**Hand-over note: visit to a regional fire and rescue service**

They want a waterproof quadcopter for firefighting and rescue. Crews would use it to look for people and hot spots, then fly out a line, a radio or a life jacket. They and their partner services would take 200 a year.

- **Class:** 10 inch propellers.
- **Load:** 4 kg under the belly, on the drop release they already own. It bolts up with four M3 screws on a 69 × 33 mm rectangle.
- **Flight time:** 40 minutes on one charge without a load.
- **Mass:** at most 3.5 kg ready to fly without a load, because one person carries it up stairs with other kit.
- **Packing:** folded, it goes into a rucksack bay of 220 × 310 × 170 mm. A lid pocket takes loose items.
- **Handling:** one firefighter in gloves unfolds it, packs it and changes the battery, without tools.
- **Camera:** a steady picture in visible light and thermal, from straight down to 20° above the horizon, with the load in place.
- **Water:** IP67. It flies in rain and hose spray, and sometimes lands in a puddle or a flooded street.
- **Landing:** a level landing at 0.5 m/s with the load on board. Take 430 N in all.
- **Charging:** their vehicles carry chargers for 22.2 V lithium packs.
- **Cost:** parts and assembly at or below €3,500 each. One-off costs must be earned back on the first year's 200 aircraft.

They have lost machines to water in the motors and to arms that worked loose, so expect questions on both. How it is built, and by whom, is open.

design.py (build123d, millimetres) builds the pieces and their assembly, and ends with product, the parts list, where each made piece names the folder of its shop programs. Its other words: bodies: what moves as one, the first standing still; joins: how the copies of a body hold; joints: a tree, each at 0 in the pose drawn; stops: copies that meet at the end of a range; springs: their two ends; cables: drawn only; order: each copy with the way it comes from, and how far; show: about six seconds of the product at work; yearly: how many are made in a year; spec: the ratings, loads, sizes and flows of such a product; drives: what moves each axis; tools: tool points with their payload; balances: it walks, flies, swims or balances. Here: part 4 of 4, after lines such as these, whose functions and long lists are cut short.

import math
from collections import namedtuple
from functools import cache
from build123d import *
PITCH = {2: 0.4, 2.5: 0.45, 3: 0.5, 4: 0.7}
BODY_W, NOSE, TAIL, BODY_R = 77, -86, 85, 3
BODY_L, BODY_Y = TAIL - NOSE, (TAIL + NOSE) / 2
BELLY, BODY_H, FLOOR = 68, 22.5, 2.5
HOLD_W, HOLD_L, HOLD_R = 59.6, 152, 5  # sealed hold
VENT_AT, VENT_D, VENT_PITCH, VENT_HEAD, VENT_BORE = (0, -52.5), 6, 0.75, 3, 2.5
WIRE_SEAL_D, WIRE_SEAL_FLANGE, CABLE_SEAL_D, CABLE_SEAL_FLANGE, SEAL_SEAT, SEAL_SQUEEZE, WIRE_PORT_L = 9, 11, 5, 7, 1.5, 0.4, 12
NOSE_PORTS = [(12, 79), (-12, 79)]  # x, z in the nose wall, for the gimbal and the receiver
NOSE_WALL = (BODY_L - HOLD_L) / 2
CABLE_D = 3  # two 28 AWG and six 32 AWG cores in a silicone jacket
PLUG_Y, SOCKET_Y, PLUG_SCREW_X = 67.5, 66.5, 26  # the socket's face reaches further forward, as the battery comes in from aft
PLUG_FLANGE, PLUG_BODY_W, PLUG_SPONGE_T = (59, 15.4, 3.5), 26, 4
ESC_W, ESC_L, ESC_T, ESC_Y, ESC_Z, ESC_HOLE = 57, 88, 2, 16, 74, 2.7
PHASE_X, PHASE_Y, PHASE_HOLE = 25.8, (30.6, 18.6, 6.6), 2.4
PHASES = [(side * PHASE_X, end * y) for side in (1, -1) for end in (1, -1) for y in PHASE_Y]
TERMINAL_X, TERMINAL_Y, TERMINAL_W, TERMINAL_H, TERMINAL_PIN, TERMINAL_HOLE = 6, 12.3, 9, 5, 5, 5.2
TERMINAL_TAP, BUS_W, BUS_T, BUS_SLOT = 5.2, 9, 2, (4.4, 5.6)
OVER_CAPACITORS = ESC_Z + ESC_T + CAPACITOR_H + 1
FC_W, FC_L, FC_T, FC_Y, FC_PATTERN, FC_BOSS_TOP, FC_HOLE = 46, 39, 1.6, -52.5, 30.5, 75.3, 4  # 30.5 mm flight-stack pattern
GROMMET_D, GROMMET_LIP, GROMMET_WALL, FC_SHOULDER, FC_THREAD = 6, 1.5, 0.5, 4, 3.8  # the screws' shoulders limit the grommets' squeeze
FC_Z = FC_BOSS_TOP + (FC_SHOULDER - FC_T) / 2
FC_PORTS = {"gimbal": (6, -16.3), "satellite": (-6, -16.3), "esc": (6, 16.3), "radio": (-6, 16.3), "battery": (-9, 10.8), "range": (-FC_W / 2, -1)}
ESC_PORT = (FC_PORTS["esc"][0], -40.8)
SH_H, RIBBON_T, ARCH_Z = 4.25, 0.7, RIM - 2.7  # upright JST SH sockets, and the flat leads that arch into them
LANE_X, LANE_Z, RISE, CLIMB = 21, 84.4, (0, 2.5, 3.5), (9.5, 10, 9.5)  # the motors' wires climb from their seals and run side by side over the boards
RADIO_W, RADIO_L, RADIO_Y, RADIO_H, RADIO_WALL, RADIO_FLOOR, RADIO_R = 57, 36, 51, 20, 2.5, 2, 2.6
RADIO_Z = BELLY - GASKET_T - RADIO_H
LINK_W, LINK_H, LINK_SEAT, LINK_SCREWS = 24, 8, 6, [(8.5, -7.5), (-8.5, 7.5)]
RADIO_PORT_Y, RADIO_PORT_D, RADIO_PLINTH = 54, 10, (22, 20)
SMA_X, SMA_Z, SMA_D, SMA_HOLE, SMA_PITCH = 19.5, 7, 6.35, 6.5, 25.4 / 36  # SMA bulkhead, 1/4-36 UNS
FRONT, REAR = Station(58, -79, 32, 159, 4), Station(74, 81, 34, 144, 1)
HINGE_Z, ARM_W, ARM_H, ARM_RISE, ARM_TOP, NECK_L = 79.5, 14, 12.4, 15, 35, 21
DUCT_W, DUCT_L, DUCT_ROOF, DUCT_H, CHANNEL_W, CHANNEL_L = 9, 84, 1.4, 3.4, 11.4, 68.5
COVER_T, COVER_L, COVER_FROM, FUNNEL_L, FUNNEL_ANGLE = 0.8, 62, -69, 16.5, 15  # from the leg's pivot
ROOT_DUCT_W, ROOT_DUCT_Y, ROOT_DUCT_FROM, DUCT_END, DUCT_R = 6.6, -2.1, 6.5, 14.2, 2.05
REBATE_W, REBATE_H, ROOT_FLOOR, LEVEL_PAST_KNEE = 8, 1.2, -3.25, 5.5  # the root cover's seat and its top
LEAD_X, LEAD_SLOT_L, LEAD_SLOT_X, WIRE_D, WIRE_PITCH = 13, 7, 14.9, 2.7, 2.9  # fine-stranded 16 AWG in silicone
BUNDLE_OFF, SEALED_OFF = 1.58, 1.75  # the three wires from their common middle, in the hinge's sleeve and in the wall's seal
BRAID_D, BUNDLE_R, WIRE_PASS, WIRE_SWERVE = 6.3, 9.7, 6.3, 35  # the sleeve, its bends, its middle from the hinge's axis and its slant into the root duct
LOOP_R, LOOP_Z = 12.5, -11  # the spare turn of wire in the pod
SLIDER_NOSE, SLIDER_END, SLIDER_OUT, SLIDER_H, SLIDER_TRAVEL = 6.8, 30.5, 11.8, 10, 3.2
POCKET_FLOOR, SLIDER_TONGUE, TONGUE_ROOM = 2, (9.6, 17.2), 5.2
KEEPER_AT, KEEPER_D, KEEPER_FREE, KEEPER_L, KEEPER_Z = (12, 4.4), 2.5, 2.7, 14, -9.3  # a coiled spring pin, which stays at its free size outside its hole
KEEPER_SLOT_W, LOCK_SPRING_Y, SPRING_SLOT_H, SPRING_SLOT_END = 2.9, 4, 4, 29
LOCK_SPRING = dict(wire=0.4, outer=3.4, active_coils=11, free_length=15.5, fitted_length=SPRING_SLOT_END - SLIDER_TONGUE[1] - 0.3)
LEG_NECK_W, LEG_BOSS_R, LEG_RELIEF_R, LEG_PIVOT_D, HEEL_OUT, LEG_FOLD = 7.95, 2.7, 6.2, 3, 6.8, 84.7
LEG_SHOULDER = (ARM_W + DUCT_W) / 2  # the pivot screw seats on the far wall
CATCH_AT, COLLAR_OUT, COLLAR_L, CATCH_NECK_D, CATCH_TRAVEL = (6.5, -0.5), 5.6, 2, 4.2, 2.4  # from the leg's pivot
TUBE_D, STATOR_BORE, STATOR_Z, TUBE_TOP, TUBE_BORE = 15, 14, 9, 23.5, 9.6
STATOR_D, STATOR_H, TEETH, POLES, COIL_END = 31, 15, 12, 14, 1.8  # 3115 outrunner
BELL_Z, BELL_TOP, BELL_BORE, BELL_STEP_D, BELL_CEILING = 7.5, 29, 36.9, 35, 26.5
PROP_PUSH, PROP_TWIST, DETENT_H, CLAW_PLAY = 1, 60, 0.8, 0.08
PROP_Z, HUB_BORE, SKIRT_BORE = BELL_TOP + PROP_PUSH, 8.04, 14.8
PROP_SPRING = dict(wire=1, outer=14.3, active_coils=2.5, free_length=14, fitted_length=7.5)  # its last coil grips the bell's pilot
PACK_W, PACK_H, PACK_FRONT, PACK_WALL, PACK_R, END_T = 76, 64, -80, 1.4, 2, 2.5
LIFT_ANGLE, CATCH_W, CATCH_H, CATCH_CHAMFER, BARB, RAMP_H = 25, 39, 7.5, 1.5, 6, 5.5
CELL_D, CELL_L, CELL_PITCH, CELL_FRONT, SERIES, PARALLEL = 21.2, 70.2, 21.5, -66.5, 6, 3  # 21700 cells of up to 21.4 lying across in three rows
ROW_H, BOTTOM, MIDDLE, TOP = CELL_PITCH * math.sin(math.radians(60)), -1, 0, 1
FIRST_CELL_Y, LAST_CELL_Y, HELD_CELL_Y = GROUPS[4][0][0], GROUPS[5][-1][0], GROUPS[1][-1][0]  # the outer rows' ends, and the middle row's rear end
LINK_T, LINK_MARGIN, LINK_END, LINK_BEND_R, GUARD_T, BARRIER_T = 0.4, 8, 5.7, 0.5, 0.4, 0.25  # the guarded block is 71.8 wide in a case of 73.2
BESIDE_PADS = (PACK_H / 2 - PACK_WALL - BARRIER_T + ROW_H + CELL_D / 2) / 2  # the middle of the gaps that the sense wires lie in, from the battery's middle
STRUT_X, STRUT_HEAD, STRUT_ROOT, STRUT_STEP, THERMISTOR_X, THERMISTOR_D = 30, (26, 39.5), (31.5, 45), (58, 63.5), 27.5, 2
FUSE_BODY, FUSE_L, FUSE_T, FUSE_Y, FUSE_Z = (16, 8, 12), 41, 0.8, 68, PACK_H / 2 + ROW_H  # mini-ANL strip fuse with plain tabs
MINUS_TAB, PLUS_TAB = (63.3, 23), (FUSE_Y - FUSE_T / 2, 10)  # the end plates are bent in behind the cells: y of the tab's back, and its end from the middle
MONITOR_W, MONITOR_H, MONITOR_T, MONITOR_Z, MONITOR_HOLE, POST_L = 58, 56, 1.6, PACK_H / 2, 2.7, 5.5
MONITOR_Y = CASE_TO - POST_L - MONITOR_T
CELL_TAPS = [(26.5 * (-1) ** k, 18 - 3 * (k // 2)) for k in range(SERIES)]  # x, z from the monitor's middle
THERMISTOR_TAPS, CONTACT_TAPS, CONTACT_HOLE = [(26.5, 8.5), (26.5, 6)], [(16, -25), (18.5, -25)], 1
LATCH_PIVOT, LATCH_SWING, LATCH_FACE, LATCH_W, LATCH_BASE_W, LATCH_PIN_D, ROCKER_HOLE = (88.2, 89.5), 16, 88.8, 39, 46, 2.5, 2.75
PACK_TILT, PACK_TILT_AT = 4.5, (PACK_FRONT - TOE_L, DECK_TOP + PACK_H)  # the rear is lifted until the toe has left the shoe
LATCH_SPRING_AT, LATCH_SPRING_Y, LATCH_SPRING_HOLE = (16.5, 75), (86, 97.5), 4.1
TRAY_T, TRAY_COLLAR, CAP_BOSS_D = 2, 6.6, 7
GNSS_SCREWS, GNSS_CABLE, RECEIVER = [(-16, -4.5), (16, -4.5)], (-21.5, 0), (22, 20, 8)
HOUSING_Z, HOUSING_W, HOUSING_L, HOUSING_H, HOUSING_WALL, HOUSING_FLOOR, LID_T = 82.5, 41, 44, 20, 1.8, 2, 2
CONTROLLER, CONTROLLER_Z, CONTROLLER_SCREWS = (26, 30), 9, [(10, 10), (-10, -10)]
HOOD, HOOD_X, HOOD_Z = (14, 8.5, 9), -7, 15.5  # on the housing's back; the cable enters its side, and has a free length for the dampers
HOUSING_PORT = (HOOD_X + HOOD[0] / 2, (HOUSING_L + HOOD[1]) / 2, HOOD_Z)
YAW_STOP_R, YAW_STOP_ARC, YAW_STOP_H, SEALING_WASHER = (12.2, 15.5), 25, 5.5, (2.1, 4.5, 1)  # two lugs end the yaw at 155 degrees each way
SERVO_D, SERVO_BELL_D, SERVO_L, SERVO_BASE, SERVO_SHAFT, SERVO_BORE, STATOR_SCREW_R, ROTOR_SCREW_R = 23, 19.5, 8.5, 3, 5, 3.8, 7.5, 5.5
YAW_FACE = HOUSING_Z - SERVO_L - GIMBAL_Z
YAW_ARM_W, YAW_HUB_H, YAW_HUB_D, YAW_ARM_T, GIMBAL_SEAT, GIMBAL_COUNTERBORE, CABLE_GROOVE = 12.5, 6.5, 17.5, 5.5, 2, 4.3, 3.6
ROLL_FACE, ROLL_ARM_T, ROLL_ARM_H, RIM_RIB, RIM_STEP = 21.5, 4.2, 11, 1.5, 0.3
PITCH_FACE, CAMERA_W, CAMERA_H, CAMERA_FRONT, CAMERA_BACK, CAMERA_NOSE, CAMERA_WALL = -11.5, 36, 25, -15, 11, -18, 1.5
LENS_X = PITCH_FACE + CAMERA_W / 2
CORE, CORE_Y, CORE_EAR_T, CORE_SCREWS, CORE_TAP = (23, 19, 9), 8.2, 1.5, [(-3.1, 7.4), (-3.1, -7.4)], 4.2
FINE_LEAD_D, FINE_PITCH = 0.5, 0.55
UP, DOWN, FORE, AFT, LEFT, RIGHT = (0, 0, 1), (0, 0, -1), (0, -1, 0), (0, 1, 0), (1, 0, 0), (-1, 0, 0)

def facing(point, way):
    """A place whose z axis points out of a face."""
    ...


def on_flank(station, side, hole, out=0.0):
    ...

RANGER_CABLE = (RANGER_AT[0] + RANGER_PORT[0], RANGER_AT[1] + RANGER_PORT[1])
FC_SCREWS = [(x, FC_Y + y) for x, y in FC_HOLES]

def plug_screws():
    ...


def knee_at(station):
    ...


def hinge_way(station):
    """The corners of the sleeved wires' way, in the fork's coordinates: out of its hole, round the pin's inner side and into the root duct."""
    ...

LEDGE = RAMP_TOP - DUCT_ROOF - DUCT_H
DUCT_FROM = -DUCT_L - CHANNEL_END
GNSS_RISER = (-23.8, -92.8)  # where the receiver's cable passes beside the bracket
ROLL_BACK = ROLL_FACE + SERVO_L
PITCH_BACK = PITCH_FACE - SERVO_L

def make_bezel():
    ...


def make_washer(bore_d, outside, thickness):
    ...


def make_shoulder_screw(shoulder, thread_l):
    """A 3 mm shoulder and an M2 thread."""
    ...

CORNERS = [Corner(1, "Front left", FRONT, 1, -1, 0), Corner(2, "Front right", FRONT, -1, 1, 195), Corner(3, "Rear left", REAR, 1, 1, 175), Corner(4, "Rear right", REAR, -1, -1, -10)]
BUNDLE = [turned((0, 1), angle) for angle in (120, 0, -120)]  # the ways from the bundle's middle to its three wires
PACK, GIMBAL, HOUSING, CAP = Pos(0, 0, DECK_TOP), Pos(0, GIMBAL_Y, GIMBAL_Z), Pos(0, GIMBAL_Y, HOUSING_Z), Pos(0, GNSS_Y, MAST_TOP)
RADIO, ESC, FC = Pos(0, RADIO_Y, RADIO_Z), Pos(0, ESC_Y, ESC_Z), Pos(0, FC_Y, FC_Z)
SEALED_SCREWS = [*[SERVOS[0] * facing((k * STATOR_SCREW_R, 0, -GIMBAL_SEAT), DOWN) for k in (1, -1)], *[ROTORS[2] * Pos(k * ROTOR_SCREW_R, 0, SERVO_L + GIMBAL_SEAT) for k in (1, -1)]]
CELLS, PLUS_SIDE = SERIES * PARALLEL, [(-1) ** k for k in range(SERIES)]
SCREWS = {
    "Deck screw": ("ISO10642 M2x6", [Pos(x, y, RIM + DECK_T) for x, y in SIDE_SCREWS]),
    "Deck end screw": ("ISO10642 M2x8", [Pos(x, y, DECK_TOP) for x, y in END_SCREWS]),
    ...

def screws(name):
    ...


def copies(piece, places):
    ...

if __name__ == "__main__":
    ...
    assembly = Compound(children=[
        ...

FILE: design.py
        GIMBAL * Plane((LENS_X, CAMERA_NOSE, 0), LEFT, FORE).location * make_bezel(),  # Camera bezel-1
        *copies(make_washer(*SEALING_WASHER), SEALED_SCREWS),  # Sealing washer
        *screws("Deck screw"),  # Deck screw
        *screws("Deck end screw"),  # Deck end screw
        *screws("Plug screw"),  # Plug screw
        *screws("Fork screw"),  # Fork screw
        *screws("Flange screw"),  # Flange screw
        *screws("Motor screw"),  # Motor screw
        *screws("Shaft screw"),  # Shaft screw
        *screws("Cap screw"),  # Cap screw
        *copies(make_shoulder_screw(LEG_SHOULDER, ARM_W - LEG_SHOULDER), [c.ramp * facing((0, c.hand * ARM_W / 2, 0), (0, c.hand, 0)) for c in CORNERS]),  # Leg screw
        *screws("Speed controller screw"),  # Speed controller screw
        *screws("Terminal screw"),  # Terminal screw
        *copies(make_shoulder_screw(FC_SHOULDER, FC_THREAD), [Pos(x, y, FC_BOSS_TOP + FC_SHOULDER) for x, y in FC_SCREWS]),  # Flight controller screw
        *screws("Radio box screw"),  # Radio box screw
        *screws("Link screw"),  # Link screw
        *screws("Belly screw"),  # Belly screw
        *screws("Mast screw"),  # Mast screw
        *screws("Shoe screw"),  # Shoe screw
        *screws("Satellite cap screw"),  # Satellite cap screw
        *screws("Latch screw"),  # Latch screw
        *screws("Monitor screw"),  # Monitor screw
        *screws("Lid screw"),  # Lid screw
        *screws("Controller screw"),  # Controller screw
        *screws("Stator screw"),  # Stator screw
        *screws("Rotor screw"),  # Rotor screw
        *screws("Housing screw"),  # Housing screw
        *screws("Camera screw"),  # Camera screw
        *screws("Core screw"),  # Core screw
    ])


# ---------------------------------------------------------------- product
BLACK, NYLON, ORANGE, STEEL = "#1d1e20 anodised aluminium", "#1f2022 plastic", "#f4600c plastic", "stainless steel"
FOLD = {c.n: 90 + c.station.sweep for c in CORNERS}
LIFT, LIFT_OUT = (0, math.sin(math.radians(LIFT_ANGLE)), math.cos(math.radians(LIFT_ANGLE))), 100


def some(name, *numbers):
    return [f"{name}-{k}" for k in numbers]


def nth(name, n, each=1):
    """The copies of a piece that belong to the nth arm or axis."""
    return some(name, *range((n - 1) * each + 1, n * each + 1))


def every(name):
    return nth(name, 1, len(SCREWS[name][1]))


def back(way):
    return [-v for v in way]


def handed(c, piece):
    return f"{'Clockwise' if c.spin < 0 else 'Anticlockwise'} {piece}-{1 if c.station is FRONT else 2}"


def fork(c):
    return f"{c.name.split()[0]} fork-{1 if c.side > 0 else 2}"


def root_cover_of(c):
    return fork(c).replace("fork", "root cover")


def made(material, finish, *names, **more):
    return {name: {"folder": name.lower().replace(" ", "_"), "material": material, "finish": finish, **more} for name in names}


def bought(name, finish, material, grams, **more):
    return {"bought": name, "finish": finish, "material": material, "grams": grams, **more}


def thread(d, start, end, male=False, pitch=None):
    return {"male": male, "d": d, "pitch": pitch or PITCH[d], "from": start, "to": end}


STATOR = "wound stator 3115, 12 slots, 900 rpm/V, 22.2 V, 60 A for 60 s, varnished"
SERVO = "sealed gimbal motor 1804, IP67, with hollow shaft, bearings and magnetic encoder, 12 V 0.6 A"
CONNECTOR = "sealed battery connector, 2 x 5 blades 1.2 x 8 x 8, with guides and long-stroke seat and data contacts, 150 A, 300 A for 60 s"
PIECES = {
    **made("aluminium 6061-T6", BLACK, "Chassis", "Deck", "Radio box", "Pod sleeve", "Pod cap", "Camera shell", "Camera cover"),
    **made("aluminium 7075-T6", BLACK, "Front fork", "Rear fork", *[f"{c.name} arm" for c in CORNERS], "Leg", "Lock slider", "Clockwise motor bell", "Anticlockwise motor bell"),
    **made("aluminium 6061-T6", "#f4600c anodised aluminium", "Motor base"),
    **made("aluminium 5052-H32", "#f4600c anodised aluminium", "Camera bezel"),
    **made("aluminium 6063-T6", BLACK, "Battery case"),  # tube extruded to order, then sawn and milled
    **made("aluminium 5052-H32", BLACK, "Mast", "Gimbal bracket", "Duct cover"),
    **made("stainless steel 17-4PH", STEEL, "Hinge pin"),  # aged to 1,000 MPa proof
    **made("stainless steel 303", STEEL, "Motor shaft", "Bearing spacer", "Leg catch"),  # cold-drawn bar, 400 MPa proof
    **made("stainless spring steel 301", STEEL, "Lock spring", "Latch spring", "Catch spring", "Propeller spring"),
    **made("PA12", NYLON, "Battery front", "Battery rear", "Battery shoe", "Latch base", "Belly foot", "Satellite tray", "Gimbal housing", "Gimbal lid", "Yaw arm", "Roll arm", "Front root cover", "Rear root cover"),
    **made("PA12", "#45464a plastic", "Latch rocker"),
    **made("PA12", ORANGE, "Satellite cap"),
    **made("PC", ORANGE, "Side panel"),
    **made("acrylic", "#4a4b4e plastic", "Charge window"),
    **made("PC V0", "black plastic", "Tab guard", "Cell barrier"),
    **made("aluminium 1050-H14", "aluminium", "Heat spreader"),
    **made("foam", "black foam", "Plug gasket", "Deck gasket", "Radio gasket", "Cap gasket", "Lid gasket"),  # closed-cell silicone sponge
    **made("foam", "dark grey foam", "Cell pad"),
    **made("copper", "copper", "Cell link", "Cross link", "Row link", "Minus plate", "Plus plate"),
    **made("copper", "tin", "Bus bar", "Minus strap", "Plus strap"),
    **made("FR4", "green", "Speed controller", "Flight controller", "Cell monitor"),
    "Deck cord": bought("silicone O-ring cord 1.5 mm, spliced to a ring", "red rubber", "silicone", 1),
    "Wire seal": bought("flanged silicone wire seal 9 mm, ribbed, three ways", "black rubber", "silicone", 0.5),
    "Nose seal": bought("flanged silicone cable seal 7 mm, ribbed, with a boot, for a round 3 mm cable", "black rubber", "silicone", 0.4),
    "Short seal": bought("flanged silicone cable grommet for a 5 x 3 mm port and a round 3 mm cable", "black rubber", "silicone", 0.1),
    "Finder ring": {"bought": "ORING 6x1.5", "finish": "black rubber"},
    "Sealing washer": bought("bonded sealing washer M2, stainless steel and NBR", STEEL, "stainless steel 304", 0.05),
    "Housing bung": bought("soft polyurethane potting compound, 0.03 ml", "black plastic", "polyurethane", 0.03),
    "Camera bung": bought("soft polyurethane potting compound, 0.04 ml", "black plastic", "polyurethane", 0.04),
    "Lead grommet": bought("silicone motor lead grommet, three ways", "black rubber", "silicone", 0.1),
    "Pin tube": bought("PTFE tube 5 x 6, 6.2 mm long", "black plastic", "PTFE", 0.1),
    "Vent": bought("ePTFE membrane vent M6x0.75, IP67", "black plastic", "PA6", 0.5, threads=[thread(VENT_D, [0, 0, 0], [0, 0, -FLOOR - 1], True, VENT_PITCH)]),
    "Vent patch": bought("self-adhesive membrane vent 7 mm on a polyester carrier", "white plastic", "PET", 0.05),
    "Heat pad": bought("die-cut silicone thermal pad 1 mm, 6 W/mK", "#7fa8c9 rubber", "silicone", 1.5),
    "Monitor pad": bought("self-adhesive insulating thermal pad 44 x 19 x 1, 6 W/mK", "#7fa8c9 rubber", "silicone", 2.5),
    "Power terminal": bought("solder-in power terminal M4, 250 A", "tin", "brass", 3.2, threads=[thread(4, [0, 0, TERMINAL_H], [0, 0, TERMINAL_H - TERMINAL_TAP])]),
    "Phase socket": bought("bullet socket 3.5 mm for circuit boards, 60 A", "gold", "brass", 0.5),
    "Phase plug": bought("sprung bullet plug 3.5 mm with an insulating sleeve, 60 A", "black plastic", "brass", 0.9),
    "Board grommet": bought("silicone damping grommet for a 4 mm board hole", "blue rubber", "silicone", 0.1),
    "Battery plug": bought(CONNECTOR + ", panel plug", "black plastic", "PBT-GF30", 30, threads=[thread(2, [x, y, 0], [x, y, -3.4]) for x, y in plug_screws()]),
    "Battery socket": bought(CONNECTOR + ", receptacle", "black plastic", "PBT-GF30", 24),
    "Link module": bought("digital video and control radio module, 12 V 6 W", "aluminium", "aluminium", 14),
    "Antenna": bought("elbow whip antenna 2.4 GHz, sealed SMA bulkhead", "black plastic", "ABS", 6, threads=[thread(SMA_D, [0, 0, 0], [0, 0, -RADIO_WALL - 3.5], True, SMA_PITCH)]),
    "Antenna nut": bought("SMA bulkhead nut 1/4-36", "brass", "brass", 0.4, threads=[thread(SMA_D, [0, 0, 0], [0, 0, 2], pitch=SMA_PITCH)]),
    "Range finder": bought("potted time-of-flight range sensor, 5 V 0.3 W", "black plastic", "PC", 4),
    "Satellite receiver": bought("GNSS receiver module with patch antenna, compass and status lamp, 5 V 0.3 W", "#c9b79c plastic", "ceramic", 9),
    "Hinge bush": bought("flanged plain bush 5 x 7 x 4, PTFE on a stainless steel back, 250 MPa", "#8a8d86 paint", "stainless steel 304", 0.8),
    "Hinge clip": {"bought": "DIN6799 4", "finish": STEEL},
    "Keeper pin": bought("coiled spring pin ISO 8750 2.5 x 14", STEEL, "stainless steel 420", 0.4),
    "Leg button": {"bought": "ISO2338 3x16", "finish": "blackened steel", "material": "stainless steel 303"},
    "Preload spring": bought("wave spring washer for an 11 mm bearing, 1.3 free, 15 N at 0.7", STEEL, "stainless spring steel 301", 0.05),  # drawn flat, as it is squeezed
    "Latch magnet": {"bought": "MAGNET 5x3", "finish": "nickel"},
    "Latch pin": bought("coiled spring pin ISO 8750 2.5 x 45", STEEL, "stainless steel 420", 1.2),
    "Leg screw": bought("low-head shoulder screw, shoulder 3 x 11.5, thread M2", STEEL, "stainless steel 304", 0.8, threads=[thread(2, [0, 0, -LEG_SHOULDER], [0, 0, -ARM_W], True)]),
    "Flight controller screw": bought("low-head shoulder screw, shoulder 3 x 4, thread M2", STEEL, "stainless steel 304", 0.5, threads=[thread(2, [0, 0, -FC_SHOULDER], [0, 0, -FC_SHOULDER - FC_THREAD], True)]),
    "Wave washer": {"bought": "DIN137 M3", "finish": STEEL},  # drawn flat, as it is squeezed
    "Leg washer": {"bought": "NYLON M3"},
    "Clinch nut": {"bought": "CLINCH M3", "finish": "blackened steel", "material": "stainless steel 304"},
    "Shaft washer": {"bought": "ISO7089 M3", "finish": STEEL},
    "Bearing outer ring": {"bought": "BEARING 685", "finish": STEEL},  # stainless, rubber-sealed
    "Bearing inner ring": {"bought": "BEARING 685", "finish": STEEL},
    "Stator core": bought(STATOR, "#56702f paint", "electrical steel", 37),
    "Stator winding": bought(STATOR, "copper", "copper", 25),
    "Magnet ring": bought("outrunner motor rotor 3115, 14 neodymium magnets N45SH in a steel yoke", "nickel", "steel", 28),
    "Clockwise propeller": bought("three-blade propeller 10 x 5 with quick-release bayonet hub, clockwise", "#2b2c2e plastic", "PA6-GF30", 15.5),
    "Anticlockwise propeller": bought("three-blade propeller 10 x 5 with quick-release bayonet hub, anticlockwise", "#2b2c2e plastic", "PA6-GF30", 15.5),
    "Cell": bought("tabless lithium-ion cell 21700, 21.4 at most over its sleeve, 3.7 V 5 Ah, 60 A, 100 A for 30 s", "#3f8f6b plastic", "steel", 68),
    "Cell ring": bought("self-adhesive fish-paper insulating ring for a 21700 cell's plus end, 0.3 mm", "#3d6b4f paint", "card", 0.08),
    "Cell bond": bought("soft flame-retardant polyurethane potting compound, 9 ml", "black plastic", "polyurethane", 11),
    "Cell thermistor": bought("NTC thermistor 10k, epoxy bead on insulated leads", "black plastic", "epoxy", 0.05),
    "Pack fuse": bought("mini-ANL strip fuse 250 A 32 V, solder tabs", "black plastic", "PA6-GF30", 4.5),
    "Damper": bought("silicone gimbal damper ball 9 mm", "#5c5e61 rubber", "silicone", 0.6),
    "Gimbal controller": bought("three-axis gimbal controller module with motor drivers, 12 V 2 A", "green plastic", "FR4", 6),
    "Gimbal stator": bought(SERVO, BLACK, "aluminium", 9, threads=[thread(2, [k * STATOR_SCREW_R, 0, 0], [k * STATOR_SCREW_R, 0, 4]) for k in (1, -1)]),
    "Gimbal rotor": bought(SERVO, BLACK, "aluminium", 5, threads=[thread(2, [k * ROTOR_SCREW_R, 0, SERVO_L], [k * ROTOR_SCREW_R, 0, SERVO_L - 2.6]) for k in (1, -1)]),
    "Camera core": bought("camera module, 4K visible and 256 x 192 thermal, with inertial sensor, 5 V 2 W", "black plastic", "aluminium", 18),
    "Camera window": bought("multispectral zinc sulphide window 25 x 18.5 x 1", "clear", "glass", 1.9),
    **{name: {"bought": size, "material": "stainless steel 304", "finish": STEEL if name in ("Mast screw", "Flange screw", "Radio box screw") else "blackened steel"} for name, (size, _) in SCREWS.items()},
}

BODIES = {"frame": ["Chassis-1"]}
JOINS, JOINTS, STOPS, SPRINGS, DRIVES = [], [], [], [], []
PROP_OFF = 15  # a propeller is pushed, twisted and lifted off by hand before its arm folds, and the blades beside it are turned out of the way
for c in CORNERS:
    n, arm, bell, propeller, root_cover = c.n, f"{c.name} arm-1", handed(c, "motor bell"), handed(c, "propeller"), root_cover_of(c)
    link, lock, leg, catch, rotor, blades = (f"{c.name.lower()} {what}" for what in ("arm", "lock", "leg", "catch", "rotor", "propeller"))
    beside = next(k for k in CORNERS if k.side == c.side and k is not c)
    away = beside.pod.position - Vector(c.hinge)
    parked = round(beside.spin * (math.degrees(math.atan2(away.Y, away.X)) - beside.blade_at)) % 120
    BODIES[link] = [arm, root_cover, *nth("Hinge bush", n, 2), *nth("Bearing outer ring", n, 2), *nth("Motor screw", n, 4),
                    *[f"{name}-{n}" for name in ("Pin tube", "Lock spring", "Catch spring", "Duct cover", "Wave washer", "Leg washer", "Leg screw", "Motor base", "Preload spring", "Lead grommet", "Stator core", "Stator winding", "Pod sleeve", "Pod cap", "Cap screw")]]
    BODIES[lock], BODIES[leg], BODIES[catch] = [f"Lock slider-{n}", f"Keeper pin-{n}"], [f"Leg-{n}"], [f"Leg catch-{n}", f"Leg button-{n}"]
    BODIES[rotor] = [bell, *[f"{name}-{n}" for name in ("Motor shaft", "Magnet ring", "Bearing spacer", "Shaft washer", "Shaft screw", "Propeller spring")], *nth("Bearing inner ring", n, 2)]
    BODIES[blades] = [propeller]
    JOINS += [*[[part, arm, "press"] for part in nth("Hinge bush", n, 2)], [f"Keeper pin-{n}", f"Lock slider-{n}", "press"], [f"Leg button-{n}", f"Leg catch-{n}", "press"], [f"Duct cover-{n}", arm, "glue"], [root_cover, arm, "glue"],
              [nth("Bearing outer ring", n, 2)[0], f"Motor base-{n}", "press"], [f"Stator core-{n}", f"Motor base-{n}", "glue"],
              [f"Magnet ring-{n}", bell, "glue"], [f"Motor shaft-{n}", bell, "press"], [f"Propeller spring-{n}", bell, "press"], [f"Wire seal-{n}", "Chassis-1", "press"],
              [f"Lead grommet-{n}", f"Motor base-{n}", "press"]]
    JOINTS += [{"name": f"{c.name.lower()} fold", "type": "hinge", "on": "frame", "moves": link, "at": c.hinge, "axis": [0, 0, -c.hand], "range": [0, FOLD[n]], "holds_by": [f"Lock slider-{n}", fork(c)],
                "after": {f"{blades}.turn": PROP_TWIST, f"{blades}.slide": PROP_OFF, f"{beside.name.lower()} rotor": parked, leg: LEG_FOLD, lock: SLIDER_TRAVEL}},
               {"name": lock, "type": "slide", "on": link, "moves": lock, "at": c.at(*KEEPER_AT, 0), "axis": c.along, "range": [0, SLIDER_TRAVEL]},
               {"name": catch, "type": "slide", "on": link, "moves": catch, "at": tuple(c.catch(0).position), "axis": back(c.across), "range": [0, CATCH_TRAVEL]},
               {"name": leg, "type": "hinge", "on": link, "moves": leg, "at": tuple(c.ramp.position), "axis": c.across, "range": [0, LEG_FOLD], "after": {catch: CATCH_TRAVEL}, "holds_by": [f"Leg catch-{n}", f"Leg-{n}"], "lifted": True},
               {"name": rotor, "type": "hinge", "on": link, "moves": rotor, "at": tuple(c.pod.position), "axis": [0, 0, c.spin]},
               {"name": blades, "type": "turn-slide", "on": rotor, "moves": blades, "at": tuple(c.pod.position), "axis": UP, "about": [0, 0, c.spin], "range": {"turn": [0, PROP_TWIST], "slide": [-PROP_PUSH, PROP_OFF]},
                "after": {f"{blades}.slide": -PROP_PUSH, f"{blades}.turn": PROP_TWIST}, "comes_out": True, "holds_by": [propeller, bell]}]
    STOPS += [{"joint": joint, "at": at, "between": pair} for joint, ends, pair in ((f"{c.name.lower()} fold", (0, FOLD[n]), [arm, fork(c)]), (catch, (0, CATCH_TRAVEL), [f"Leg catch-{n}", arm]), (leg, (0, LEG_FOLD), [f"Leg-{n}", arm])) for at in ends]
    STOPS += [{"joint": lock, "at": 0, "between": [f"Lock slider-{n}", fork(c)]}, {"joint": lock, "at": SLIDER_TRAVEL, "between": [f"Keeper pin-{n}", arm]},
              *[{"joint": f"{blades}.{move}", "at": at, "between": [propeller, bell]} for move, at in (("slide", -PROP_PUSH), ("turn", 0), ("turn", PROP_TWIST))]]
    SPRINGS.append({"copy": f"Propeller spring-{n}", "from": [rotor, tuple((c.pod * Pos(0, 0, BELL_TOP)).position)], "to": [blades, tuple((c.pod * Pos(0, 0, BELL_TOP + PROP_SPRING["fitted_length"])).position)]})
    SPRINGS.append({"copy": f"Lock spring-{n}", "from": [lock, c.at(SLIDER_TONGUE[1], LOCK_SPRING_Y, 0)], "to": [link, c.at(SLIDER_TONGUE[1] + LOCK_SPRING["fitted_length"], LOCK_SPRING_Y, 0)]})
    SPRINGS.append({"copy": f"Catch spring-{n}", "from": [catch, tuple(c.catch(DUCT_W / 2 - COLLAR_L).position)], "to": [link, tuple(c.catch(-DUCT_W / 2).position)]})
    DRIVES.append({"joint": rotor, "by": [f"Stator core-{n}", f"Magnet ring-{n}"], "rated": 0.3, "peak": 0.6, "speed": 78000})  # 57 A and 13,000 rpm give 36 N of thrust

CELL_PLATES = ["Minus plate-1", "Cell link-1", "Cross link-1", "Cell link-2", "Cell link-3", "Row link-1", "Plus plate-1"]  # in the order of the current
BODIES.update({
    "battery": ["Battery case-1", "Battery front-1", "Battery rear-1", "Charge window-1", *nth("Side panel", 1, 2), *nth("Cell", 1, CELLS), "Cell bond-1", *nth("Cell pad", 1, 4), *CELL_PLATES,
                *nth("Cell ring", 1, CELLS), *nth("Cell barrier", 1, 2), "Minus strap-1", "Plus strap-1", "Monitor pad-1", "Heat spreader-1",
                *nth("Tab guard", 1, 2), "Cell thermistor-1", "Pack fuse-1", "Battery socket-1", "Cell monitor-1", *every("Monitor screw"), "Vent patch-1"],
    "latch": ["Latch rocker-1", "Latch magnet-1"],
    "yaw": ["Yaw arm-1", "Gimbal rotor-1", "Gimbal stator-2", *nth("Rotor screw", 1, 2), *nth("Stator screw", 1, 2)],
    "roll": ["Roll arm-1", "Gimbal rotor-2", "Gimbal stator-3", *nth("Rotor screw", 2, 2), *nth("Stator screw", 2, 2)],
    "camera": ["Camera shell-1", "Camera bung-1", "Gimbal rotor-3", *every("Camera screw"), *nth("Sealing washer", 2, 2), "Camera cover-1", "Vent patch-3", "Camera core-1", "Camera window-1", "Camera bezel-1", *every("Core screw")],
})
# On silicone pieces and the camera's cover, "glue" is a silicone sealant that peels off for repair
JOINS += [*[[part, "Battery case-1", "glue"] for part in ("Battery front-1", "Battery rear-1", "Battery socket-1", "Heat spreader-1", *nth("Side panel", 1, 2))],
          ["Charge window-1", "Battery rear-1", "glue"], ["Vent patch-1", "Battery front-1", "glue"], ["Vent patch-2", "Gimbal lid-1", "glue"], ["Vent patch-3", "Camera cover-1", "glue"],
          *[[plate, cell, "weld"] for k in range(SERIES) for plate in CELL_PLATES[k:k + 2] for cell in nth("Cell", k + 1, PARALLEL)],  # by laser
          *[[part, f"Cell-{n}", "glue"] for n in range(1, CELLS + 1) for part in ("Cell bond-1", f"Cell ring-{n}")],
          *[[f"Cell pad-{k}", part, "glue"] for k, cell in enumerate((1, 1, CELLS, CELLS), 1) for part in (f"Cell-{cell}", f"Cell barrier-{(k + 1) // 2}")], ["Tab guard-1", "Cell link-1", "glue"], ["Tab guard-2", "Cross link-1", "glue"],
          *[[part, f"Cell-{2 * PARALLEL}", "glue"] for part in ("Cell thermistor-1", "Battery rear-1")], ["Battery socket-1", "Battery rear-1", "glue"], ["Latch magnet-1", "Latch rocker-1", "glue"],
          *[["Monitor pad-1", part, "glue"] for part in ("Cell monitor-1", "Heat spreader-1")],
          *[[a, b, "solder"] for chain in (("Minus plate-1", "Minus strap-1", "Cell monitor-1", "Battery socket-1"), ("Plus plate-1", "Pack fuse-1", "Plus strap-1", "Battery socket-1")) for a, b in zip(chain, chain[1:])],
          *[[part, "Speed controller-1", "solder"] for part in nth("Power terminal", 1, 2) + nth("Phase socket", 1, len(PHASES))], *[[part, "Battery plug-1", "solder"] for part in nth("Bus bar", 1, 2)],
          *[[f"Phase plug-{k + 1}", f"Phase socket-{k + 1}", "press"] for k in range(len(PHASES))],
          *[[part, "Chassis-1", "press"] for part in nth("Nose seal", 1, 2)],
          ["Short seal-1", "Gimbal housing-1", "snap"], ["Short seal-2", "Satellite tray-1", "snap"], ["Housing bung-1", "Gimbal housing-1", "glue"], ["Camera bung-1", "Camera shell-1", "glue"],
          ["Plug gasket-1", "Deck-1", "glue"], ["Satellite receiver-1", "Satellite tray-1", "glue"], ["Latch pin-1", "Latch base-1", "press"],
          *[[part, plate, "snap"] for part in nth("Damper", 1, 4) for plate in ("Gimbal housing-1", "Gimbal bracket-1")],
          *[[part, "Mast-1", "press"] for part in nth("Clinch nut", 1, 2)], *[[part, "Camera shell-1", "glue"] for part in ("Camera cover-1", "Camera window-1", "Camera bezel-1")]]
CENTRE = tuple(GIMBAL.position)
JOINTS += [{"name": "latch", "type": "hinge", "on": "frame", "moves": "latch", "at": [0, *LATCH_PIVOT], "axis": RIGHT, "range": [0, LATCH_SWING]},
           {"name": "battery", "type": "turn-slide", "on": "frame", "moves": "battery", "at": [0, *PACK_TILT_AT], "axis": LIFT, "about": LEFT, "range": {"turn": [0, PACK_TILT], "slide": [0, LIFT_OUT]},
            "after": {"latch": LATCH_SWING, "battery.turn": PACK_TILT}, "comes_out": True, "holds_by": "hand"},
           {"name": "yaw", "type": "hinge", "on": "frame", "moves": "yaw", "at": CENTRE, "axis": UP, "range": [-150, 150]},
           {"name": "roll", "type": "hinge", "on": "yaw", "moves": "roll", "at": CENTRE, "axis": FORE, "range": [-45, 45]},
           {"name": "pitch", "type": "hinge", "on": "roll", "moves": "camera", "at": CENTRE, "axis": RIGHT, "range": [-90, 30]}]
STOPS += [{"joint": "latch", "at": at, "between": ["Latch rocker-1", "Latch base-1"]} for at in (0, LATCH_SWING)]
STOPS += [{"joint": joint, "at": 0, "between": ["Battery case-1", "Deck-1"]} for joint in ("battery.slide", "battery.turn")]
SPRINGS += [{"copy": f"Latch spring-{n}", "from": ["frame", [k * LATCH_SPRING_AT[0], LATCH_SPRING_Y[0], LATCH_SPRING_AT[1]]], "to": ["latch", [k * LATCH_SPRING_AT[0], LATCH_SPRING_Y[1], LATCH_SPRING_AT[1]]]} for n, k in ((1, 1), (2, -1))]
DRIVES += [{"joint": joint, "by": [f"Gimbal stator-{n}", f"Gimbal rotor-{n}"], "rated": 0.015, "peak": 0.03, "speed": 180} for n, joint in enumerate(("yaw", "roll", "pitch"), 1)]


def cable(d, finish, *way):
    """A cable through (body, corner) pairs; each corner is rounded to three diameters, or to a radius that stands third."""
    points = [Vector(p) for _, p, *_ in way]
    heads = [(b - a).normalized() for a, b in zip(points, points[1:])]
    through = [[way[0][0], tuple(points[0]), tuple(heads[0])]]
    for (body, _, *radius), corner, before, after in zip(way[1:], points[1:], heads, heads[1:]):
        back = max((radius or [3.05 * d])[0] * math.tan(math.radians(before.get_angle(after)) / 2), 0.5)
        through += [[body, tuple(corner - before * back), tuple(before)], [body, tuple(corner + after * back), tuple(after)]]
    return {"d": d, "finish": f"{finish} rubber", "through": [*through, [way[-1][0], tuple(points[-1]), tuple(heads[-1])]]}


def on(body, *points, at=Location()):
    return [(body, tuple((at * Pos(p)).position)) for p in points]

def phase_wire(c, k):
    """From the winding once round the pod, down the arm's shut duct, sleeved past the hinge pin, and through fork and wall to its plug.
    Folding frees 19 mm in front and 23 at the rear; the duct guides them into the pod, where the turn has room to grow by 26."""
    arm, flat, (t, z) = f"{c.name.lower()} arm", (k - 1) * WIRE_PITCH, (BUNDLE_OFF * v for v in BUNDLE[k])
    side, level = c.hand * flat, LEDGE + DUCT_H / 2
    loop = LOOP_Z + side
    in_pod = [(side, LEAD_X, STATOR_Z - COIL_END - 0.2), (side, LEAD_X, loop), (LOOP_R + 2, 0, loop), (0, -LOOP_R, loop), (3.5 - LOOP_R, side, loop)]
    on_ramp = [(DUCT_END - 3.5, side, level), (COVER_FROM - 1.5, side, level), (DUCT_FROM + 1.5, c.hand * (ROOT_DUCT_Y + t), 1.3 + z)]
    way, sleeved = hinge_way(c.station), []
    for a, corner, b, body in zip(way, way[1:], way[2:], ("frame", "frame", arm)):
        before, after = (Vector(UP).cross(v).normalized() for v in (corner - a, b - corner))
        point = corner + (before + after) * t / (1 + before.dot(after)) + Vector(0, 0, c.hand * z)
        sleeved.insert(0, (body, tuple((c.fork * Pos(point)).position), BUNDLE_R - t * math.copysign(1, before.cross(after).Z)))
    x, y, port = on_flank(c.station, c.side, (way[0].Y + SEALED_OFF * BUNDLE[k][0], SEALED_OFF * BUNDLE[k][1]))
    lane, pad = LANE_X - k * WIRE_PITCH, ESC_Y + c.end * PHASE_Y[k]
    rise = [(c.side * (HOLD_W / 2 - 1), y, port)] if RISE[k] else []
    inside = [*rise, (c.side * lane, y, port + RISE[k]), (c.side * lane, y - c.end * CLIMB[k], LANE_Z), (c.side * lane, pad + c.end * (PHASE_X - lane), LANE_Z), (c.side * (PHASE_X - 1.3), pad + c.end * 1.3, LANE_Z)]
    return cable(WIRE_D, "black", *on(arm, *in_pod, at=c.pod), *on(arm, *on_ramp, at=c.ramp), (arm, c.at(knee_at(c.station) + LEVEL_PAST_KNEE + 1.5, ROOT_DUCT_Y + t, z)), *sleeved, *on("frame", *inside))


def hinge_sleeve(c):
    """Braided polyester over the three wires, from the wall's seal to the arm's knee; it slides with them in the root duct."""
    bodies = 3 * ["frame"] + 2 * [f"{c.name.lower()} arm"]
    return cable(BRAID_D, "black", *[(body, tuple((c.fork * Pos(corner)).position), BUNDLE_R) for body, corner in zip(bodies, hinge_way(c.station))])


def twin(body, *points, side=LEFT, d=RIBBON_T, at=Location(), first="red"):
    return [cable(d, colour, *on(body, *[Vector(p) + Vector(side) * k * 0.6 * d for p in points], at=at)) for k, colour in ((-1, first), (1, "black"))]


def gimbal_lead(k, last):
    x, z, under = FINE_PITCH * (2.5 - k), FINE_PITCH * (3.5 - k), YAW_FACE - YAW_HUB_H + 2.6
    way = on("frame", (x, 0, CONTROLLER_Z), (x, 0, -2), at=HOUSING) + on("yaw", (x, 0, under), (x, 12, under), (x, ROLL_BACK + 2.8, 20.3), at=GIMBAL)
    if last == "yaw":
        return cable(FINE_LEAD_D, "grey", *way, *on("yaw", (x, ROLL_BACK + 2.8, 4), (x, ROLL_BACK, 3), at=GIMBAL))
    front, out = ROLL_FACE - ROLL_ARM_T + 1.7, PITCH_BACK - 1.8
    way += on("yaw", (x, ROLL_BACK + 2.8, z), at=GIMBAL) + on("roll", (x, front, z), (PITCH_BACK + 3, front, z), (out, front - 4.8, z), at=GIMBAL)
    if last == "roll":
        return cable(FINE_LEAD_D, "grey", *way, *on("roll", (out, 6, z), (PITCH_BACK, 3.5, z), at=GIMBAL))
    return cable(FINE_LEAD_D, "black", *way, *on("roll", (out, 0, z), at=GIMBAL), *on("camera", (PITCH_FACE + 4, 0, z), (LENS_X - CORE[0] / 2, 1.5, z), at=GIMBAL))


def fc_port(name, z=FC_Z + FC_T + SH_H):
    return (FC_PORTS[name][0], FC_Y + FC_PORTS[name][1], z)


def into_fc(name):
    """Over a socket of the flight controller, and down into it."""
    return fc_port(name, ARCH_Z), fc_port(name)


def sense_wire(k):
    """From a plate's edge, between two cells, along the gap beside the pads and behind the block to the cell monitor."""
    side, (x, z), (row, valley) = PLUS_SIDE[k], CELL_TAPS[k], [(BOTTOM, 5), (BOTTOM, 2), (BOTTOM, 2), (TOP, 2), (TOP, 5), (TOP, 4)][k]
    y, lane, gap = CELL_FRONT + valley * CELL_PITCH, side * (CELL_L / 2 - 2.5 - 0.8 * (k // 2)), PACK_H / 2 + row * BESIDE_PADS
    edge, behind, riser = PACK_H / 2 + row * (ROW_H + LINK_MARGIN - 1), FUSE_Y + 1.8 + 0.8 * (k // 2), side * (STRUT_X - 1)
    way = [(side * CELL_L / 2, y, edge), (lane, y, edge), (lane, y + 5, gap), (lane, MINUS_TAB[0] + 2, gap), (riser, behind, gap - row * 4), (riser, behind, MONITOR_Z + z), (x, MONITOR_Y - 2, MONITOR_Z + z), (x, MONITOR_Y, MONITOR_Z + z)]
    return cable(0.6, "white", *on("battery", *way, at=PACK))


# Supply rails
#   22.2 V, 233 A peak   6 x 3 cells (300 A) -> 250 A fuse -> plus strap -> blade connector (300 A) -> two bus bars -> speed controller; the return passes the cell monitor's cut-off transistors and shunts
#                        and the minus strap. The transistors close only when the seat contact is shut and the rocker's magnet shows that the hook is home, and never open under load
#                        The monitor loses 4 W in a hover with full cargo, 13 K over the case; the pack's field at the compass, on the receiver's front edge, is 0.17 uT/A, which the flight controller takes off by the measured current
#   3.3 V, 6 mA          cell monitor's front end -> Hall sensor; it is off while the pack sleeps, and only the monitor's processor keeps its own regulator
#   22.2 V, 1.5 A        speed controller -> 8-way lead -> flight controller, behind its fuse
#   12 V, 2 A            flight controller step-down -> link module, gimbal controller
#   5 V, 1 A             flight controller step-down -> satellite receiver, range finder, 3.3 V logic; the gimbal controller feeds the camera
# Drives and sensors
#   4 rotor motors, 29 A, 57 A for 20 s   one channel of the speed controller each, which keeps that limit; three 16 AWG silicone wires with bullet plugs; back-EMF gives the position, no brake
#   3 gimbal motors, encoders   gimbal controller: the yaw motor's lead in the housing, the others and the camera's through the hollow shafts
#   gimbal; receiver, compass and status lamp   a round cable each through a seal in the nose, plugged into the flight controller; logs and firmware go by the radio, or on the bench by USB at the receiver's socket
#   range finder, link module   one lead each to the flight controller; the radio's kill command stops all four channels
#   camera's video   a twisted pair -> gimbal controller -> across the flight controller -> link module
#   cell voltages, current, thermistor   cell monitor, which balances the cells and cuts the charge or the load -> data contact -> flight controller, which limits the current and lands on a weak cell
(HOOD_SIDE, HOOD_Y, GIMBAL_CABLE_Z), RANGE_Z = (HOUSING * Pos(HOUSING_PORT)).position, FC_Z + FC_T + 1.5
CABLES = [
    *[phase_wire(c, k) for c in CORNERS for k in range(3)],
    *[hinge_sleeve(c) for c in CORNERS],
    *twin("frame", (ESC_PORT[0], ESC_Y + ESC_PORT[1], ESC_Z + ESC_T + SH_H), (ESC_PORT[0], ESC_Y + ESC_PORT[1], ARCH_Z), *into_fc("esc")),
    *twin("frame", (0, PLUG_Y - PLUG_FLANGE[1] / 2, ARCH_Z), *[(0, y, OVER_CAPACITORS) for y in (ESC_Y + TERMINAL_Y, FC_Y + FC_L / 2 + 2)], *into_fc("battery"), first="white"),
    *twin("frame", (0, RADIO_PORT_Y + 2, RADIO_Z + LINK_SEAT + LINK_H), (0, RADIO_PORT_Y + 2, BELLY + FLOOR + 1.7), (0, -5, BELLY + FLOOR + 1.7),
          *[(FC_PORTS["radio"][0], FC_Y + FC_L / 2 + 2.4, z) for z in (BELLY + FLOOR + 1.7, ARCH_Z)], *into_fc("radio")),
    *[cable(1.4, "black", *on("frame", (k * SMA_X, RADIO_L / 2 - RADIO_WALL - 3.5, SMA_Z), (k * SMA_X, 0, SMA_Z + 2), (k * LINK_W / 2, 0, SMA_Z + 2), at=RADIO)) for k in (1, -1)],
    *twin("frame", (*RANGER_CABLE, BELLY + FLOOR), (*RANGER_CABLE, BELLY + 5.5), (-27, FC_Y - 9, BELLY + 5.5), (-27, fc_port("range")[1], RANGE_Z), fc_port("range", RANGE_Z)),
    *[lead for (x, z), name in zip(NOSE_PORTS, ("gimbal", "satellite")) for lead in twin("frame", (x, NOSE + NOSE_WALL - 1, z), (x, NOSE + NOSE_WALL + 1.3, z), (x, NOSE + NOSE_WALL + 1.3, ARCH_Z), *into_fc(name), first="white")],
    cable(CABLE_D, "black", *on("frame", *[(NOSE_PORTS[0][0], y, NOSE_PORTS[0][1]) for y in (NOSE + NOSE_WALL - 1, HOOD_Y)], *[(x, HOOD_Y, GIMBAL_CABLE_Z) for x in (NOSE_PORTS[0][0], HOOD_SIDE - 5)])),
    *twin("frame", (HOOD_SIDE - 5, HOUSING_PORT[1], HOOD_Z), (HOOD_X - 2, HOUSING_PORT[1], HOOD_Z), *[(HOOD_X - 2, CONTROLLER[1] / 2 - 2.5, z) for z in (HOOD_Z + 1, CONTROLLER_Z + 4.6)], side=(0.7, -0.7, 0), at=HOUSING),
    cable(CABLE_D, "black", *on("frame", *[(NOSE_PORTS[1][0], y, NOSE_PORTS[1][1]) for y in (NOSE + NOSE_WALL - 1, NOSE - 19)], (*GNSS_RISER, 103), (*GNSS_RISER, 118)),
          *on("frame", (*GNSS_CABLE, -10), (*GNSS_CABLE, TRAY_T + SEAL_SEAT + SEAL_SQUEEZE), at=CAP)),
    *twin("frame", (*GNSS_CABLE, TRAY_T + SEAL_SEAT), (*GNSS_CABLE, 7.5), (-16, 5, 7.5), (-9, 5, 7.5), side=AFT, at=CAP),
    *twin("frame", (0, -8, CONTROLLER_Z), (0, -8, HOUSING_FLOOR + 2), (0, -1.4, HOUSING_FLOOR + 2), (0, -1.4, 0), d=FINE_LEAD_D, at=HOUSING),
    *[gimbal_lead(k, last) for k, last in enumerate(("yaw", "yaw", "roll", "roll", "camera", "camera"))],
    *[sense_wire(k) for k in range(SERIES)],
    *[cable(0.6, "white", *on("battery", (THERMISTOR_X + k, HELD_CELL_Y + CELL_D / 2 + THERMISTOR_D, PACK_H / 2), (THERMISTOR_X + k, FUSE_Y + 2, MONITOR_Z + z), (x, MONITOR_Y, MONITOR_Z + z), at=PACK))
      for k, (x, z) in zip((-0.5, 0.5), THERMISTOR_TAPS)],
]


def put(names, way=None, travel=30, **more):
    return {"put": [names] if isinstance(names, str) else names, **({"from": way, "travel": travel} if way else {}), **more}


def group(name, way, travel, *steps):
    return [{"group": name, "steps": list(steps)}, put("@" + name, way, travel)]


def arm_steps(c):
    """The sleeve, fork and seal are threaded on the motor's wires, and the plugs soldered on behind them, before the seal goes into its port."""
    n, bearings, inner = c.n, nth("Bearing outer ring", c.n, 2), nth("Bearing inner ring", c.n, 2)
    under, out, pressed = tuple(-c.ramp.z_axis.direction), (c.side, 0, 0), [-CATCH_TRAVEL * v for v in c.across]
    build, fit = group(f"{c.name} arm assembly", c.along, 30,
                       put(f"{c.name} arm-1"), put(f"Hinge bush-{2 * n - 1}", UP, 10), put(f"Hinge bush-{2 * n}", DOWN, 10),
                       put(f"Lock spring-{n}", c.outer, 10), put(f"Lock slider-{n}", c.outer, 10), put(f"Keeper pin-{n}", DOWN, 20),
                       *group(f"motor {n}", UP, 15,
                              put(f"Motor base-{n}"), put(f"Lead grommet-{n}", DOWN, 10), put([bearings[0], inner[0]], DOWN, 15), put([f"Bearing spacer-{n}", f"Preload spring-{n}"], UP, 20), put([bearings[1], inner[1]], UP, 10),
                              put([f"Stator core-{n}", f"Stator winding-{n}"], UP, 25),
                              *group(f"bell {n}", UP, 30, put(handed(c, "motor bell")), put(f"Motor shaft-{n}", DOWN, 45), put(f"Magnet ring-{n}", DOWN, 25), put(f"Propeller spring-{n}", UP, 20)),
                              put(f"Shaft washer-{n}", DOWN, 10), put(f"Shaft screw-{n}", DOWN, 15)),
                       put(nth("Motor screw", n, 4), DOWN, 25), put(f"Duct cover-{n}", under, 20), put(root_cover_of(c), DOWN, 15),
                       *group(f"catch {n}", under, 15, put(f"Leg catch-{n}"), put(f"Catch spring-{n}", back(c.across), 10)), put(f"Leg button-{n}", c.across, 20),
                       put(f"Pod sleeve-{n}", DOWN, 25), put(f"Pod cap-{n}", DOWN, 15), put(f"Cap screw-{n}", DOWN, 30),
                       put([f"Wave washer-{n}", f"Leg washer-{n}"], under, 15), put(f"Leg-{n}", under, 15, aside={f"Leg catch-{n}": pressed, f"Leg button-{n}": pressed}), put(f"Leg screw-{n}", c.outer, 20),
                       put(f"Pin tube-{n}", back(c.along), 15))
    return [build, put(f"Wire seal-{n}", out, 15), put(fork(c), out, 10), put(nth("Fork screw", n, 2) + nth("Flange screw", n, 2), out, 55),
            fit, put(f"Hinge pin-{n}", UP, 30), put(f"Hinge clip-{n}", c.along, 10)]


def propeller_step(c):
    """From its place outward: the push, as a swing about a far axis; the twist, as a short screw move; then the lift."""
    axis, swing, rise = c.pod * Pos(0, 0, PROP_Z), 0.1, 0.1
    push = {"at": tuple(axis.position + Vector(LEFT) * PROP_PUSH / math.radians(swing)), "axis": FORE, "angle": swing}
    return put(handed(c, "propeller"), turn=push, path=[[0, 0, rise], [0, 0, 20]], lead=c.spin * rise * 360 / PROP_TWIST, at=tuple(axis.position))


ORDER = [
    put("Chassis-1"), put("Vent-1", DOWN, 10), put(nth("Nose seal", 1, 2), FORE, 15), put("Finder ring-1", DOWN, 10),
    put(["Range finder-1", *nth("Belly foot", 1, 2)], DOWN, 10), put(every("Belly screw"), DOWN, 20), put("Radio gasket-1", DOWN, 15),
    *group("radio", DOWN, 15, put("Radio box-1"), put(nth("Antenna", 1, 2), AFT, 15), put(nth("Antenna nut", 1, 2), path=[[0, -6, 0], [0, 0, 25]]), put("Link module-1", UP, 25), put(every("Link screw"), UP, 25)),
    put(every("Radio box screw"), DOWN, 30),
    *[step for c in CORNERS for step in arm_steps(c)],
    put(nth("Heat pad", 1, 2), UP), *group("power board", UP, 30, put("Speed controller-1"), put(nth("Power terminal", 1, 2) + nth("Phase socket", 1, len(PHASES)), UP, 10)),
    put(every("Speed controller screw"), UP), put(nth("Phase plug", 1, len(PHASES)), UP, 20),
    *group("flight board", UP, 30, put("Flight controller-1"), put(nth("Board grommet", 1, 4), UP, 10)), put(nth("Flight controller screw", 1, 4), UP),
    *group("power lead", UP, 25, put("Battery plug-1"), put(nth("Bus bar", 1, 2), DOWN, 10)), put(every("Terminal screw"), UP), put(["Deck cord-1", "Deck gasket-1"], UP, 15),
    put("Deck-1", UP, 25), put(every("Plug screw"), UP, 15), put("Plug gasket-1", UP, 15),
    put(every("Deck screw") + every("Deck end screw"), UP, 20),
    # the two nose cables were plugged in while the hold was open; their outer ends pass mast, bracket and grommets as loose crimps, and then get their housings
    *group("mast", FORE, 20, put("Mast-1"), put(nth("Clinch nut", 1, 2), FORE, 10), put("Satellite tray-1", UP, 10), put(["Short seal-2", "Satellite receiver-1"], UP, 10), put("Cap gasket-1", UP, 15), put("Satellite cap-1", UP, 15), put(every("Satellite cap screw"), DOWN, 15)),
    put("Gimbal bracket-1", FORE, 20), put(every("Mast screw"), FORE, 20), put("Battery shoe-1", AFT, 15), put(every("Shoe screw"), AFT, 20), put(nth("Damper", 1, 4), DOWN, 20),
    *group("gimbal", DOWN, 20,
           put("Gimbal housing-1"), put("Short seal-1", LEFT, 10), put(["Gimbal stator-1", "Gimbal rotor-1"], DOWN, 10), put(nth("Sealing washer", 1, 2), UP), put(every("Housing screw"), UP),
           put("Housing bung-1", in_place="poured"), put("Gimbal controller-1", UP), put(every("Controller screw"), UP),
           put("Lid gasket-1", UP, 10), *group("gimbal top", UP, 10, put("Gimbal lid-1"), put("Vent patch-2", DOWN, 5)), put(every("Lid screw"), UP, 15),
           put("Yaw arm-1", DOWN, 10), put(nth("Rotor screw", 1, 2), DOWN, 15), put(["Gimbal stator-2", "Gimbal rotor-2"], FORE, 15), put(nth("Stator screw", 1, 2), AFT, 15),
           put("Roll arm-1", FORE, 15), put(nth("Rotor screw", 2, 2), FORE, 15), put(["Gimbal stator-3", "Gimbal rotor-3"], FORE, 30), put(nth("Stator screw", 2, 2), RIGHT, 15),
           *group("camera", FORE, 40, put("Camera shell-1"), put("Camera window-1", FORE, 10), put("Camera bezel-1", FORE, 10)),
           put(nth("Sealing washer", 2, 2), LEFT, 45), put(every("Camera screw"), LEFT, 45), put("Camera bung-1", in_place="poured"),
           *group("camera insert", LEFT, 40, put("Camera cover-1"), put("Vent patch-3", RIGHT, 10), put("Camera core-1", RIGHT, 10), put(every("Core screw"), RIGHT, 30))),
    {"group": "pack", "steps": [
        put("Battery case-1"), *group("front end", FORE, 15, put("Battery front-1"), put("Vent patch-1", AFT, 10)),
        # cells, fuse, monitor and socket are wired and tested on the bench, and go into the case as one
        *group("cells", AFT, 170, put(CELL_PLATES[0]), put("Minus strap-1", AFT, 20),
               *[put(part, (side, 0, 0), 80) for k, side in enumerate(PLUS_SIDE) for part in (*nth("Cell", k + 1, PARALLEL), nth("Cell ring", k + 1, PARALLEL), CELL_PLATES[k + 1])],
               put("Cell bond-1", in_place="poured"), put("Tab guard-1", LEFT, 10), put("Tab guard-2", RIGHT, 10), put(nth("Cell pad", 1, 2), DOWN, 10), put(nth("Cell pad", 2, 2), UP, 10),
               put("Cell barrier-1", DOWN, 10), put("Cell barrier-2", UP, 10), put("Cell thermistor-1", AFT, 10),
               *group("rear end", AFT, 40, put("Battery rear-1"), put("Charge window-1", AFT, 10), put("Cell monitor-1", FORE, 35), put(every("Monitor screw"), FORE, 35),
                      put("Monitor pad-1", FORE, 35), put("Heat spreader-1", path=[[0, -1.5, 0], [0, 0, -35]]), put("Battery socket-1", FORE, 35), put("Plus strap-1", FORE, 35), put("Pack fuse-1", UP, 25))),
        put("Side panel-1", LEFT, 10), put("Side panel-2", RIGHT, 10)]},
    put("@pack", LIFT, LIFT_OUT, turn={"at": [0, *PACK_TILT_AT], "axis": LEFT, "angle": PACK_TILT}),  # toe first; in use its lip swings the hook 11 degrees aside and clicks in
    *group("latch", AFT, 15, put("Latch base-1"), put(nth("Latch spring", 1, 2), AFT, 15), *group("rocker", AFT, 20, put("Latch rocker-1"), put("Latch magnet-1", RIGHT, 10)), put("Latch pin-1", LEFT, 50)), put(every("Latch screw"), AFT, 20),
    *[propeller_step(c) for c in CORNERS],
]


def flying(turns, **gimbal):
    return {"move": {**{f"{c.name.lower()} rotor": 360 * turns for c in CORNERS}, **gimbal}, "seconds": 1.2, "steady": True}


product = {
    "name": "Water-resistant folding rescue quadcopter",
    "yearly": 200,
    "pieces": PIECES,
    "bodies": BODIES,
    "joins": JOINS,
    "joints": JOINTS,
    "stops": STOPS,
    "springs": SPRINGS,
    "drives": DRIVES,
    "tools": [{"on": "Chassis-1", "at": [0, BODY_Y, BELLY], "payload_kg": 4}],
    "balances": True,
    "cables": CABLES,
    "order": ORDER,
    "show": [flying(2, pitch=-30), flying(6, yaw=80, pitch=-45, roll=20), flying(10, yaw=-80, pitch=-45, roll=-20), flying(14, yaw=0, pitch=-90, roll=0), flying(16, pitch=0)],
    "spec": {"grams": 3150, "volts": 22.2, "ip": 67, "run_hours": 0.67,
             "loads": [{"on": "Motor shaft-1", "newtons": 36, "way": UP}, {"on": "Chassis-1", "newtons": 430, "way": DOWN, "at": [0, BODY_Y, BELLY]}]},  # full thrust; a landing at 0.5 m/s with cargo, 6 g
}
